Subject: Disposable tube for concentrating proteins

Hello,

We supply protein laboratories and need a single-use centrifugal ultrafiltration tube. The user puts in 15 mL of dilute protein solution, spins it, and takes out a few hundred microlitres of concentrate. Proteins of 30 kDa and larger must stay behind; water and salts must pass. A fill should go down in about half an hour. We expect to sell 2 million a year.

People forget their spins. However the tube is put in the rotor, 100 to 300 µL must stay behind and never run dry. Users collect it with slim pipette tips, 2 mm thick, that reach 80 mm down.

The tube runs at 4,000 g in a swinging bucket with 15 mL, and at 5,000 g in a 35 degree rotor with 12 mL. Both rotors measure 200 mm from the axis to the tube's tip. No sample may get round the filter in either. Adapters and racks are made for the standard 50 mL conical tube: 30.2 mm holes, a 70 degree cone 16 mm high ending in a 5.5 mm flat, and a tube 114.5 mm long. Rack holes are 36 mm apart, and every place may be filled. There is 135 mm under the rotor lid. Because of the bucket's load limit, an empty unit may weigh 35 g at most.

The filtrate is often wanted too. The unit must catch all of it without it backing up to the filter, and it must then be possible to close it up and store it without the filter. Both volumes should be readable to within 10%.

The cap should come off in one and a half turns or less, in wet gloves. Samples range from pH 1 to 9 and from 2 to 40 °C, and some users rinse the unit with 70% ethanol first.

Regards,
Purchasing, laboratory consumables

---

**What the spin does**

At 4,000 g everything is heavy. The sample weighs 0.015 kg × 4,000 × 9.81 = 590 N. Whatever holds it weighs in as well: a filter vessel of about 14.6 g adds 570 N. I take 1,160 N as the load on its support. In the angle rotor, 12 mL and the same vessel at 5,000 g make 1,300 N, but only sin 35° of that, 750 N, runs along the tube; the other 1,070 N presses the vessel sideways against the tube wall and the adapter. For the hanging load, the swinging bucket governs.

The liquid column also makes pressure. If the filter's lower edge sits about 55 mm above the tip, the sample lies between radii of about 87 and 146 mm, and ½ρω²(r₂² − r₁²) gives 13.4 bar. I design for 14. In the angle rotor, with a panel facing up, the column is only about 31 mm deep along the radius, which gives about 12 bar. Turned a quarter, one corner of each membrane lies deeper and also sees about 14.

**Where the membrane goes**

The obvious layout is a flat disc across the bottom of an inner vessel. The tube's bore there is about 25.8 mm. After clearance, wall and seal, a disc of some 19 mm is left, or 2.8 cm². Everything dense also settles on it, and it can run dry.

I stand the membrane almost upright instead. A panel with a field of 15.5 × 23 mm gives 3.6 cm², and two facing each other across a narrow chamber give 7.1 cm². Fifteen millilitres in half an hour then asks for 42 L/m² an hour. Each panel leans 3 degrees, so dense matter slides down toward the foot. The lean also lets a moulding core draw out of the chamber. For 30 kDa proteins I buy a 10 kDa membrane, a third of their size: regenerated cellulose on porous polyethylene, die cut to 18.5 × 26 × 0.2 mm.

Below the working membranes the chamber carries on as a solid pocket. When the level reaches the membrane's lower edge, flow ends. The pocket is about 18.2 mm wide, 2.5 mm across and 5.8 mm deep at the middle; after its rounds that leaves about 240 µL. The floor is dished, so the last drops gather in the middle. It lies 70 mm below the mouth, and a 2 mm tip fits the slot.

**Hanging the insert**

The vessel could stand on the tube's floor, but it would need long legs standing in the filtrate. I hang it from the rim by a flange 4.5 mm thick, which is also the finger grip. The rim's land, outside its 0.3 mm lead-in, is 59 mm², so it sees 1,160 / 59 = 20 MPa. The foot ends 46 mm above the tip, and 15 mL of filtrate stands at 40.7 mm.

Filtrate pushes air out of the tube, and that air needs a way back that the sample can't take. A straight hole into the reservoir could lie under liquid in the angle rotor. So a 1 mm hole comes up through the flange, and a groove runs from it half way round the top, under the cap's liner, before it opens into the reservoir. Even with the groove turned downhill, its ends lie level with the axis. They stay in air as long as the reservoir holds a 2 mL wedge of air. It holds about 17.4 mL to the brim, so a 12 mL fill leaves 5.4.

**Holding 14 bar on a 0.2 mm skin**

The membrane skins face inward, so pressure lays them on ribbed plates. Sixteen grooves, 0.5 mm wide at 1 mm pitch, lead to a cross channel and six drains; no gap under the membrane is wider than 0.5 mm. Each plate takes about 1.4 MPa × 356 mm² = 500 N outward. As a free strip spanning 17.8 mm, with 4.1 mm of solid under the grooves, it sees 6 × (1.4 × 17.8² / 8) / 4.1² = 20 MPa. A 3 mm plate, with 2.6 mm under its grooves, would see 49. So the plate is solid and 4.5 mm thick.

Gluing the plates in would put adhesive next to the sample. I heat seal each membrane to its plate, then mould the body round both panels. The body covers 1.2 mm of the membrane's edge and locks over a 1.2 mm step round the plate. Shear through that lock is 500 N over about 82 × 2.4 mm, or 2.5 MPa. A 3.5 mm frame at the chamber's sides ties the two panels together.

Body and plates are both PS medical, so that they fuse. It is clear, and it takes fine detail. I order a tough styrene-butadiene grade, yielding at about 26 MPa: brittle crystal polystyrene could crack at the flange. Acrylic is clear too, but ethanol crazes it.

**Tube, cap and tooling**

At 2 million a year the tube, cap, insert body and plates are injection moulded. The tube is clear PP medical, gated at the tip. Apart from the thread, its wall thins from 1.5 mm at the cone to 0.95 mm at the rim, so melt flows from thick to thin, and the bore tapers for the long core. The insert is gated under its thick foot. Its core forms the reservoir and closes on the membranes' edges, while two slides form the outside. The plate has a wide gate in its back to pack the thick section.

The cap is HDPE, moulded on an unscrewing core. A single thread of 2 mm pitch would need 3.25 turns to release, and three starts would still need 1.83 once the insert is out. Four starts give a lead of 8 mm and, with the insert in, 0.81 turns. A die-cut PE foam liner, 31 × 1 mm, snaps in behind a ledge and is squeezed 0.3 mm on the flange. With the insert out, the cap goes 4.5 mm lower and seals on the tube's own rim; its thread is long enough, with 0.5 mm to spare.

Assembly runs in this order: seal a membrane to each plate, load two panels into the mould, mould the body round them, leak test with air, drop the insert into the tube, snap the liner into the cap, screw it on.

**Check against the brief**

Two changes named below aren't in the model yet: its membranes' working area doesn't end higher at the lower corners, and its reservoir's shoulder isn't steeper.

- **15 mL fill:** met; the level stands about 5.5 mm below the mouth and 4.5 mm below the vent groove.
- **30 kDa retained, half an hour a fill:** to be tested.
- **100 to 300 µL left, however it is placed:** missed. The pocket keeps 240 µL upright and about 150 µL in the angle rotor with one panel facing up. Turned 15 degrees from that, the liquid surface slopes along the slot's width and I estimate only 56 µL. Nothing keys the insert, and the brief lets users place it anyhow. So the membranes' working area must end higher at its lower corners than in the middle; how much has to be worked out for every turn, and it costs filter area. With a panel facing up, the reservoir's shoulder, which slopes only 22 degrees, also holds back an estimated 0.4 mL until the rotor stops, and that makes more than 300 µL. It must slope more than 90 − 35 = 55 degrees.
- **Pipette tips:** met; the slot is about 2.5 mm wide just above its rounded floor, 70 mm down.
- **4,000 and 5,000 g:** to be tested. At room temperature average stresses are below yield, but I expect local yielding at the flange's root and at the vent hole's edge. I estimate that the flange gives way near 2,000 N. The frame's inside corners come to an estimated 22 MPa, which is close to yield. Before release these spots and the tube's rim must be worked out for half an hour at 40 °C, where both plastics are weaker. If they don't hold, the flange's root needs a larger round, the frame more thickness and the tube's rim a wider land.
- **No sample round the filter:** the vent meets it by geometry; the seals are to be tested.
- **Adapters and racks:** met; 29.7 mm enters the 30.2 mm hole, the tube is 114.5 mm long, its 70 degree cone is 16 mm high with a 5.5 mm flat, and at 36 mm pitch upright caps of 35.4 mm clear each other by 0.6 mm. The caps of tubes that lean in their holes can touch, but set upright they fit in every place.
- **Height and mass:** met, 121 mm of the 135 and about 30 g of the 35.
- **Filtrate clear of the filter:** met. Upright, 15 mL stays 5.3 mm below the foot. In the angle rotor 12 mL climbs the outer wall and wets the foot, but stays about 5 mm below the drains, however the insert is turned.
- **Storage without the filter:** the cap closes on the bare rim with the same squeeze; tightness to be tested. With the insert in, the flange lies on the rim with no gasket, so the unit must be kept upright.
- **Marks within 10%:** to be tested, but missed for concentrate below the lowest mark, 250 µL. They are placed from the inside volume; at 250 µL, 0.5 mm of level is already 10%. At the angle rotor's 150 µL it is 15 / (18.2 × 2.5) = 0.33 mm, less than a mark's thickness. Before release I must ask the buyer whether users may measure so little by pipette.
- **Cap:** turns met against 1.5, at 0.81 with the insert in and 11 / 8 = 1.38 in storage without it, where the cap sits 4.5 mm lower. Four starts take more torque to close than three. Grip in wet gloves to be tested.
- **pH, temperature and ethanol:** to be tested, above all ethanol on the stressed flange.

design.py (build123d, millimetres) builds the pieces and their assembly, and ends with product, the parts list, where each made piece names the folder of its shop programs. Its other words: bodies: what moves as one, the first standing still; joins: how the copies of a body hold; joints: a tree, each at 0 in the pose drawn; after: joints that move first; holds_by: the pair that keeps a setting, or hand, or load; stops: copies that meet at the end of a range; order: each copy with the way it comes from, and how far; show: about six seconds of the product at work; stands: false if it is held, hung or bolted down; comes_out: pulls right out; tube: a soft hose that may be pinched shut; carries: the load of its use; yearly: how many are made in a year; spec: the ratings, loads, sizes and flows of such a product; turn: leaves its place by turning.

FILE: design.py
"""Centrifugal ultrafiltration unit, 15 mL, 10 kDa: a two-panel filter insert in a capped conical tube."""
from math import pi, radians, tan

from build123d import *


# Tube: the diameters, cone and length of the standard 50 mL conical tube, for rotor and rack holes of 30.2 to 31
tube_h, rim_d, rim_bore = 114.5, 29.7, 27.8
rim_chamfer = 0.3  # lead-in, and room for the flange's root
cone_h, cone_d, cone_angle, cone_wall = 16, 27.9, 35, 1.5
thread_d, thread_pitch, thread_starts = 31.5, 2, 4  # three starts would need 1.83 turns without the insert
thread_z0, thread_z1, thread_chamfer = 105.5, 112.5, 0.6  # it runs out at both ends
tube_marks = (5, 7.5, 10, 15)  # millilitres
dash_azimuths, dash_arc = (-57, -9), 20
tick_w, tick_depth = 0.5, 0.12
tip_r = cone_d / 2 - cone_h * tan(radians(cone_angle))
floor_r = tip_r - cone_wall * tan(radians(45 - cone_angle / 2))
knee_r, knee_z = cone_d / 2 - cone_wall, cone_h + cone_wall * tan(radians(cone_angle / 2))

# Insert body, outside: heights from the tube's tip
flange_t, insert_play = 4.5, 0.2  # the flange hangs the spin load on the tube's rim, and is the grip
mouth_z, mouth_r = tube_h + flange_t, rim_bore / 2 - insert_play
bowl_r, shoulder_z, shoulder_angle, step_h = 13.1, 81, 22, 1.5
chamber_r, foot_r, edge_r = 12.9, 12.6, 0.5
foot_z, foot_rise, foot_round = 46, 2.5, 5.5
collar_w, collar_h, collar_below = 22.4, 34, 6.5
collar_top_r, collar_foot_r, collar_edge_r = 3, 5.5, 2
insert_marks = {250: 54.7, 500: 59.4, 1000: 67, 1500: 73.3}  # the level of so many microlitres
mark_from, mark_arc = 5, 20  # the ticks run out at the flats

# Insert body, inside
wall, mouth_wall, flat_wall = 1.5, 1.8, 2.4
frame_wall, floor_wall, slot_round = 3.5, 2.7, 1.1  # the frame round the panels bears the spin pressure
stop_z, stop_gap, lean = 54.5, 2.7, 3  # the dead stop keeps 240 microlitres, 150 in an angle rotor: its level, the slot's width there; each panel's lean
pocket_draft, pocket_round = 0.8, 3
vent_w, vent_r, vent_arc, vent_drop = 1, 13.4, 180, 3

# Panel: x across, y up from the dead stop, z outward from the membrane's skin
grooves, groove_pitch, groove_w, groove_depth, field_h = 16, 1, 0.5, 0.4, 23
field_w = (grooves - 1) * groove_pitch + groove_w
membrane_t, membrane_corner = 0.2, 2
seal_land, lap_w, lap_t = 1.5, 1.2, 0.8  # the heat seal bends the membrane's margin back, and the body covers it
plate_w, plate_h, plate_below, plate_corner = 19, 28, 3.2, 2.5  # its edge lies inside the collar
panel_t = 4.7  # solid, so that it stays flat under the spin pressure and spares the frame
step_w, step_z, panel_draft = 1.2, 2.3, 5  # the collar locks over this step
ridge_w, ridge_h = 0.5, 0.3  # melt ridge on the step
drains, drain_pitch, drain_d = 6, 2.6, 1.1
panel = Plane((0, -stop_gap / 2, stop_z), x_dir=(1, 0, 0), z_dir=(0, -1, -tan(radians(lean))))
panel_places = [Rot(0, 0, turn) * panel.location for turn in (0, 180)]

# Cap
cap_h, cap_d, cap_round, cap_draft = 16, 34.8, 1.8, 0.6
lip_d, lip_h = 35.4, 1.1
ribs, flute_r, flute_depth = 80, 0.5, 0.3
ceiling_t = 1.3
liner_d, liner_t, liner_squeeze = 31, 1, 0.3  # drawn free; the cap squeezes it 30% on the flange, or on the tube's rim
ledge_d, ledge_h = 30.2, 0.4  # the liner snaps in behind this ledge
liner_z = mouth_z - liner_squeeze
cap_z = liner_z + liner_t + ceiling_t - cap_h
cap_thread_z0, cap_thread_z1 = 1, 12.5  # long enough to close the tube without the insert, with 0.5 to spare
lead = thread_pitch * thread_starts


def tube_level(ml):
    """The height at which the tube holds so many millilitres: the cone, then the tapered bore."""
    in_cone = pi * (knee_z - cone_wall) * (floor_r**2 + floor_r * knee_r + knee_r**2) / 3
    taper = (rim_bore / 2 - knee_r) / (tube_h - knee_z)
    return knee_z + ((knee_r**3 + 3 * taper * (1000 * ml - in_cone) / pi) ** (1 / 3) - knee_r) / taper


def ticks(levels, low, high):
    """The sections of a scale's ticks, in a wall that runs from low to high (radius, height)."""
    slope = (high[0] - low[0]) / (high[1] - low[1])
    with BuildSketch() as scale_ticks, Locations([(low[0] + slope * (z - low[1]) - tick_depth, z) for z in levels]):
        Rectangle(1, tick_w, align=(Align.MIN, Align.CENTER))
    return scale_ticks.sketch


def tube_room():
    with BuildPart() as room:
        with BuildSketch(Plane.XZ) as half:
            Polygon((0, cone_wall), (floor_r, cone_wall), (knee_r, knee_z), (rim_bore / 2, tube_h - rim_chamfer),
                    (rim_bore / 2 + rim_chamfer, tube_h), (0, tube_h), align=None)
            fillet(half.vertices().sort_by(Axis.X)[2:4], 1)
        revolve(axis=Axis.Z)
    return room.part


def make_tube():
    low, high = (cone_d / 2, cone_h), (rim_d / 2, thread_z0)
    with BuildPart() as tube:
        with BuildSketch(Plane.XZ) as half:
            Polygon((0, 0), (tip_r, 0), low, high, (thread_d / 2, thread_z0), (thread_d / 2, thread_z1),
                    (rim_d / 2, thread_z1 + thread_chamfer), (rim_d / 2, tube_h), (0, tube_h), align=None)
            fillet(half.vertices().sort_by(Axis.X)[2:4], 1.5)
        revolve(axis=Axis.Z)
        add(tube_room(), mode=Mode.SUBTRACT)
        for azimuth in dash_azimuths:  # filtrate scale
            with BuildSketch(Plane.XZ.rotated((0, 0, azimuth))):
                add(ticks(map(tube_level, tube_marks), low, high))
            revolve(axis=Axis.Z, revolution_arc=dash_arc, mode=Mode.SUBTRACT)
    return tube.part


def slot_half(z):
    """From the middle of the chamber to a membrane's skin, at that height."""
    return stop_gap / 2 + (z - stop_z) * tan(radians(lean))


def vessel(side, bottom_z, bottom_round, flats, knee_round, edge_round):
    """A round vessel with a dished bottom, flattened to a wedge below its shoulder. side: (radius, height); flats: (half width, height)."""
    knee_flat, knee = flats[-1]
    right = [*flats, (rim_d / 2, knee + (rim_d / 2 - knee_flat) * tan(radians(shoulder_angle))), (rim_d / 2, mouth_z)]
    with BuildPart() as form:
        with BuildSketch(Plane.XZ) as half:
            with BuildLine():
                line = Polyline(*side, (0, mouth_z), (0, bottom_z))
                TangentArc(line @ 1, line @ 0, tangent=(1, 0))
            make_face()
            fillet(half.vertices().sort_by(Axis.Y)[1], bottom_round)
            fillet(half.vertices().sort_by(Axis.Y)[3:5], 2)
        revolve(axis=Axis.Z)
        with BuildSketch(Plane.YZ) as wedge:
            Polygon(*right, *[(-y, z) for y, z in reversed(right)], align=None)
            fillet(wedge.vertices().filter_by_position(Axis.Y, knee, knee), knee_round)
        extrude(amount=rim_d, both=True, mode=Mode.INTERSECT)
        planes = form.faces().filter_by(GeomType.PLANE).sort_by(Axis.Z)[:-1]
        fillet(planes.edges().filter_by(GeomType.LINE, reverse=True), edge_round)
    return form.part


def insert_room():
    """Reservoir, filter chamber and, under the membranes, the pocket that keeps the concentrate."""
    floor_z, knee = foot_z + floor_wall, shoulder_z + wall
    side = [(foot_r - frame_wall, floor_z + 0.5), (chamber_r - frame_wall, knee), (bowl_r - wall, knee + 6), (mouth_r - mouth_wall, mouth_z)]
    sill = stop_z - 1
    flats = [(slot_half(sill) - (sill - foot_z) * tan(radians(pocket_draft)), foot_z), (slot_half(sill), sill), (slot_half(knee), knee)]
    return vessel(side, floor_z, pocket_round, flats, 2.5, slot_round)


def vent():
    """Air that the filtrate displaces rises through a hole in the flange, and runs half way round it in a groove under the liner.
    However the insert is turned in an angle rotor, a part of this groove lies above the sample."""
    with BuildPart() as duct:
        with BuildSketch(Plane.XY.offset(mouth_z)):
            SlotArc(Edge.make_circle(vent_r, end_angle=vent_arc, start_angle=0), vent_w)
        extrude(amount=-vent_w, taper=2)
        with BuildSketch(Plane.XY.offset(mouth_z)), Locations((vent_r - vent_w, 0)):  # into the reservoir
            SlotCenterToCenter(2 * vent_w, vent_w)
        extrude(amount=-vent_w, taper=2)
        with BuildSketch(Plane.XY.offset(mouth_z)), PolarLocations(mouth_r, 1, vent_arc):  # down to the tube
            Circle(vent_w / 2)
        extrude(amount=-flange_t - vent_drop, taper=0.6)
    return duct.part


def membrane_bed(depth):
    """What the membrane lies on: a flat field whose margin slopes back."""
    with BuildPart() as bed:
        for z, inset in ((0, lap_w), (lap_t, 0), (lap_t + depth, 0)):
            with BuildSketch(Plane.XY.offset(z)), Locations((0, field_h / 2)):
                RectangleRounded(field_w + 2 * (seal_land - inset), field_h + 2 * (seal_land - inset), membrane_corner - inset)
        loft(ruled=True)
    return bed.part


def plate_outline(inset=0):
    with BuildSketch() as outline, Locations((0, plate_h / 2 - plate_below)):
        RectangleRounded(plate_w - 2 * inset, plate_h - 2 * inset, plate_corner - inset)
    return outline.sketch


def plain_plate():
    """The plate without grooves and drains. The ridge on its step melts in the body's shot and seals the joint."""
    with BuildPart() as plate:
        with Locations((0, 0, membrane_t)):
            add(membrane_bed(membrane_t))
        with BuildSketch(Plane.XY.offset(membrane_t + lap_t)):
            add(plate_outline())
        extrude(amount=step_z - membrane_t - lap_t, taper=1)
        with BuildSketch(Plane.XY.offset(step_z)):
            add(plate_outline(step_w))
        extrude(amount=panel_t - step_z, taper=panel_draft)
        with BuildSketch(Plane.XZ.offset(-field_h / 2)), Locations(((plate_w - step_w) / 2, step_z)):
            Polygon((-ridge_w / 2, 0), (0, -ridge_h), (ridge_w / 2, 0), (0, ridge_h), align=None)
        sweep(path=Pos(0, 0, step_z) * plate_outline(step_w / 2).wire())
    return plate.part


def collar():
    """The body's raised frame round a plate."""
    with BuildPart() as frame:
        with BuildSketch(Plane.XY.offset(wall)) as outline:
            with Locations((0, collar_h / 2 - collar_below)):
                Rectangle(collar_w, collar_h)
            fillet(outline.vertices().group_by(Axis.Y)[0], collar_foot_r)
            fillet(outline.vertices().group_by(Axis.Y)[-1], collar_top_r)
        extrude(amount=panel_t - wall, taper=panel_draft)
        fillet(frame.edges().group_by(Axis.Z)[-1], collar_edge_r)
    return frame.part


def insert_form():
    """The insert from outside, with its panels."""
    side = [(foot_r, foot_z + foot_rise), (chamber_r, shoulder_z), (bowl_r, shoulder_z + step_h), (mouth_r, mouth_z)]
    with BuildPart() as form:
        add(vessel(side, foot_z, foot_round, [(slot_half(z) + flat_wall, z) for z in (foot_z - 1, shoulder_z)], 1, edge_r))
        with BuildSketch(Plane.XY.offset(tube_h)):  # flange
            Circle(rim_d / 2)
        extrude(amount=flange_t, taper=-0.6)
        fillet(form.edges().filter_by_position(Axis.Z, tube_h, tube_h).sort_by(SortBy.LENGTH)[0], insert_play + rim_chamfer)
        with Locations(panel_places):
            add(collar())
    return form.part


def make_insert_body():
    with BuildPart() as body:
        add(insert_form())
        add([insert_room(), vent()], mode=Mode.SUBTRACT)
        with Locations(panel_places):  # the body is moulded round both panels
            add([membrane_bed(membrane_t), plain_plate()], mode=Mode.SUBTRACT)
        for azimuth in (mark_from, -mark_from - mark_arc):  # concentrate scale
            with BuildSketch(Plane.XZ.rotated((0, 0, azimuth))):
                add(ticks(insert_marks.values(), (foot_r, foot_z + foot_rise), (chamber_r, shoulder_z)))
            revolve(axis=Axis.Z, revolution_arc=mark_arc, mode=Mode.SUBTRACT)
    return body.part


def make_support_plate():
    with BuildPart() as plate:
        add(plain_plate())
        with BuildSketch(Plane.XY.offset(membrane_t)):  # grooves and cross channel: the membrane spans no more than a groove's width
            with Locations((0, field_h / 2)), GridLocations(groove_pitch, 0, grooves, 1):
                Rectangle(groove_w, field_h)
            with Locations((0, groove_w / 2)):
                Rectangle(field_w, groove_w)
        extrude(amount=groove_depth, taper=panel_draft, mode=Mode.SUBTRACT)
        with BuildSketch(Plane.XY.offset(membrane_t + groove_depth)):  # drains
            with Locations((0, groove_w / 2)), GridLocations(drain_pitch, 0, drains, 1):
                Circle(drain_d / 2)
        extrude(amount=panel_t, taper=-panel_draft, mode=Mode.SUBTRACT)
    return plate.part


def make_membrane():
    with BuildPart() as membrane:
        add(membrane_bed(membrane_t))
        with Locations((0, 0, membrane_t)):
            add(membrane_bed(membrane_t), mode=Mode.SUBTRACT)
    return membrane.part


def make_liner():
    with BuildPart() as liner:
        with BuildSketch():
            Circle(liner_d / 2)
        extrude(amount=liner_t)
    return liner.part


def cap_room():
    ceiling, bore = cap_h - ceiling_t, thread_d / 2
    ledge = ceiling - liner_t
    with BuildPart() as room:
        with BuildSketch(Plane.XZ) as half:
            Polygon((0, 0), (bore + thread_chamfer, 0), (bore, cap_thread_z0), (bore, cap_thread_z1),
                    (ledge_d / 2, ledge - ledge_h), (liner_d / 2 + 0.1, ledge), (liner_d / 2 + 0.1, ceiling), (0, ceiling), align=None)
            fillet(half.vertices().group_by(Axis.Y)[-1].sort_by(Axis.X)[-1], 0.3)
        revolve(axis=Axis.Z)
    return room.part


def make_cap():
    narrowing = (cap_h - lip_h) * tan(radians(cap_draft))
    with BuildPart() as cap:
        with BuildSketch(Plane.XZ) as half:
            Polygon((0, 0), (lip_d / 2, 0), (lip_d / 2 - 0.05, lip_h / 2), (cap_d / 2, lip_h), (cap_d / 2 - narrowing, cap_h), (0, cap_h), align=None)
            fillet(half.vertices().group_by(Axis.Y)[-1].sort_by(Axis.X)[-1], cap_round)
        revolve(axis=Axis.Z)
        add(cap_room(), mode=Mode.SUBTRACT)
        with Locations((0, 0, lip_h + 0.1)), PolarLocations(cap_d / 2 + flute_r - flute_depth, ribs):  # flutes between the ribs
            Cone(flute_r, flute_r + narrowing, cap_h - lip_h, align=(Align.CENTER, Align.CENTER, Align.MIN), mode=Mode.SUBTRACT)
    return cap.part


if __name__ == "__main__":
    plate, membrane = make_support_plate(), make_membrane()
    assembly = Compound(children=[
        Location() * make_tube(),  # Tube-1
        Location() * make_insert_body(),  # Insert body-1
        *[place * plate for place in panel_places],  # Support plate
        *[place * membrane for place in panel_places],  # Membrane
        Location((0, 0, cap_z)) * make_cap(),  # Cap-1
        Location((0, 0, liner_z)) * make_liner(),  # Liner-1
    ])

thread = {"d": thread_d, "pitch": thread_pitch, "starts": thread_starts}
tube_thread = {**thread, "male": True, "from": [0, 0, thread_z0], "to": [0, 0, thread_z1]}
cap_thread = {**thread, "male": False, "from": [0, 0, cap_thread_z0], "to": [0, 0, cap_thread_z1]}
cap_open, insert_out = 360 * (thread_z1 - cap_z - cap_thread_z0) / lead, tube_h - foot_z
insert = ["Insert body-1", "Support plate-1", "Support plate-2", "Membrane-1", "Membrane-2"]
cap_grip = {"grip": "Cap-1", "at": [cap_d / 2, 0, cap_z + cap_h / 2], "source": "worked"}
on_thread = {**cap_grip, "joint": "cap", "hold": "Tube-1", "by": [["Liner-1", "Insert body-1"], ["Cap-1", "Tube-1"]]}
in_rotor = {**cap_grip, "mate": "tube 50 hole", "by": ["weight"]}
on_flange = {"grip": "Insert body-1", "at": [0, -rim_d / 2, mouth_z - flange_t / 2], "source": "worked", "joint": "insert.slide", "hold": "Tube-1", "by": ["weight"]}
product = {
    "name": "Centrifugal ultrafiltration unit, 15 mL, 10 kDa",
    "yearly": 2000000,
    "pieces": {
        "Tube": {"folder": "tube", "material": "PP medical", "finish": "clear", "threads": [tube_thread]},
        "Cap": {"folder": "cap", "material": "HDPE", "finish": "#e0127a plastic", "threads": [cap_thread]},
        "Liner": {"folder": "liner", "material": "foam", "finish": "white plastic"},  # closed-cell PE foam
        "Insert body": {"folder": "insert_body", "material": "PS medical", "finish": "clear"},
        "Support plate": {"folder": "support_plate", "material": "PS medical", "finish": "clear"},  # the same resin
        "Membrane": {"bought": "ultrafiltration membrane 10 kDa, regenerated cellulose on porous PE, die cut 18.5 x 26 x 0.2",
                     "material": "regenerated cellulose", "finish": "white plastic", "grams": 0.05},
    },
    "bodies": {"tube": ["Tube-1"], "cap": ["Cap-1", "Liner-1"], "insert": insert},
    "joins": [*[[f"Membrane-{n}", f"Support plate-{n}", "weld"] for n in (1, 2)],  # heat seal: the plate melts into the porous backing, all round the edge
              *[["Insert body-1", copy, "overmould"] for copy in insert[1:]],
              ["Liner-1", "Cap-1", "snap"]],
    "joints": [
        {"name": "cap", "type": "screw", "on": "tube", "moves": "cap", "at": [0, 0, thread_z1], "axis": [0, 0, 1], "pitch": lead,
         "starts": thread_starts, "range": [0, cap_open], "comes_out": True, "holds_by": ["Liner-1", "Insert body-1"]},
        {"name": "insert", "type": "turn-slide", "on": "tube", "moves": "insert", "at": [0, 0, tube_h], "axis": [0, 0, 1],
         "range": {"slide": [0, insert_out], "turn": [-180, 180]}, "comes_out": True, "holds_by": "hand", "after": {"cap": cap_open}},  # nothing keys it
    ],
    "stops": [{"joint": "cap", "at": 0, "between": ["Liner-1", "Insert body-1"]},
              {"joint": "insert.slide", "at": 0, "between": ["Insert body-1", "Tube-1"]}],
    "order": [
        {"group": "front panel", "steps": [{"put": ["Support plate-1"]}, {"put": ["Membrane-1"], "from": [0, 1, 0], "travel": 10}]},
        {"group": "back panel", "steps": [{"put": ["Support plate-2"]}, {"put": ["Membrane-2"], "from": [0, -1, 0], "travel": 10}]},
        # both panels go into the mould first, and the body is moulded round them
        {"group": "insert", "steps": [{"put": ["@front panel", "@back panel"]}, {"put": ["Insert body-1"], "from": [0, 0, 1], "travel": 40}]},
        {"put": ["Tube-1"]},
        {"put": ["@insert"], "from": [0, 0, 1], "travel": insert_out + 5},
        {"group": "lined cap", "steps": [{"put": ["Cap-1"]}, {"put": ["Liner-1"], "from": [0, 0, -1], "travel": 20}]},
        {"put": ["@lined cap"], "from": [0, 0, 1], "travel": 20},
    ],
    "show": [{"move": {"cap": cap_open}, "seconds": 2}, {"move": {"insert.slide": 6}, "seconds": 1},
             {"move": {"insert.slide": 0}, "seconds": 1}, {"move": {"cap": 0}, "seconds": 2}],
    "stands": False,  # a rack or a rotor holds it
    "carries": [{"on": ["Insert body-1"], "newtons": 1160}],  # 15 mL and the insert itself at 4,000 g
    "spec": {
        "size": [lip_d, lip_d, round(cap_z + cap_h)], "grams": 30, "range_c": [2, 40],
        "rcf": 5000,  # with 12 mL in a 35 degree rotor; 4,000 with 15 mL in a swinging bucket
        "mates": [["Tube-1", "tube 50"]],  # by diameter and cone; capped, it is 6 longer than a plain tube
        "wetted": [*insert, "Tube-1", "Liner-1"], "meets": ["water", "ethanol"],
        "loads": [{"in": "Insert body-1", "bar": 14}],  # at the membranes' lower edge, full, at 4,000 g
        "flows": [{"of": "water", "in": list(panel.from_local_coords((groove_pitch / 2, field_h - 1, membrane_t + groove_depth / 2))), "out": [0, 0, cone_h]},
                  {"of": "air", "in": [0, 0, foot_z - 2], "out": [0, 0, tube_h - 3]}],
        "acts": [
            {"act": "screw cap open", **on_thread, "from": 0, "to": cap_open, "curve": [[0, 250], [6.75, 110], [13.5, 15], [cap_open, 5]]},
            {"act": "screw cap close", **on_thread, "from": cap_open, "to": 0, "curve": [[cap_open, 5], [13.5, 15], [6.75, 280], [0, 650]]},
            {"act": "tube into hole", **in_rotor, "from": 90, "to": 0, "curve": [[90, -0.4], [0, -0.4]]},
            {"act": "tube from hole", **in_rotor, "from": 0, "to": 90, "curve": [[0, 0.4], [90, 0.4]]},
            {"act": "lift insert out", **on_flange, "from": 0, "to": insert_out, "curve": [[0, 0.15], [insert_out, 0.15]]},
            {"act": "put insert back", **on_flange, "from": insert_out, "to": 0, "curve": [[insert_out, -0.15], [0, -0.15]]},
        ],
    },
}
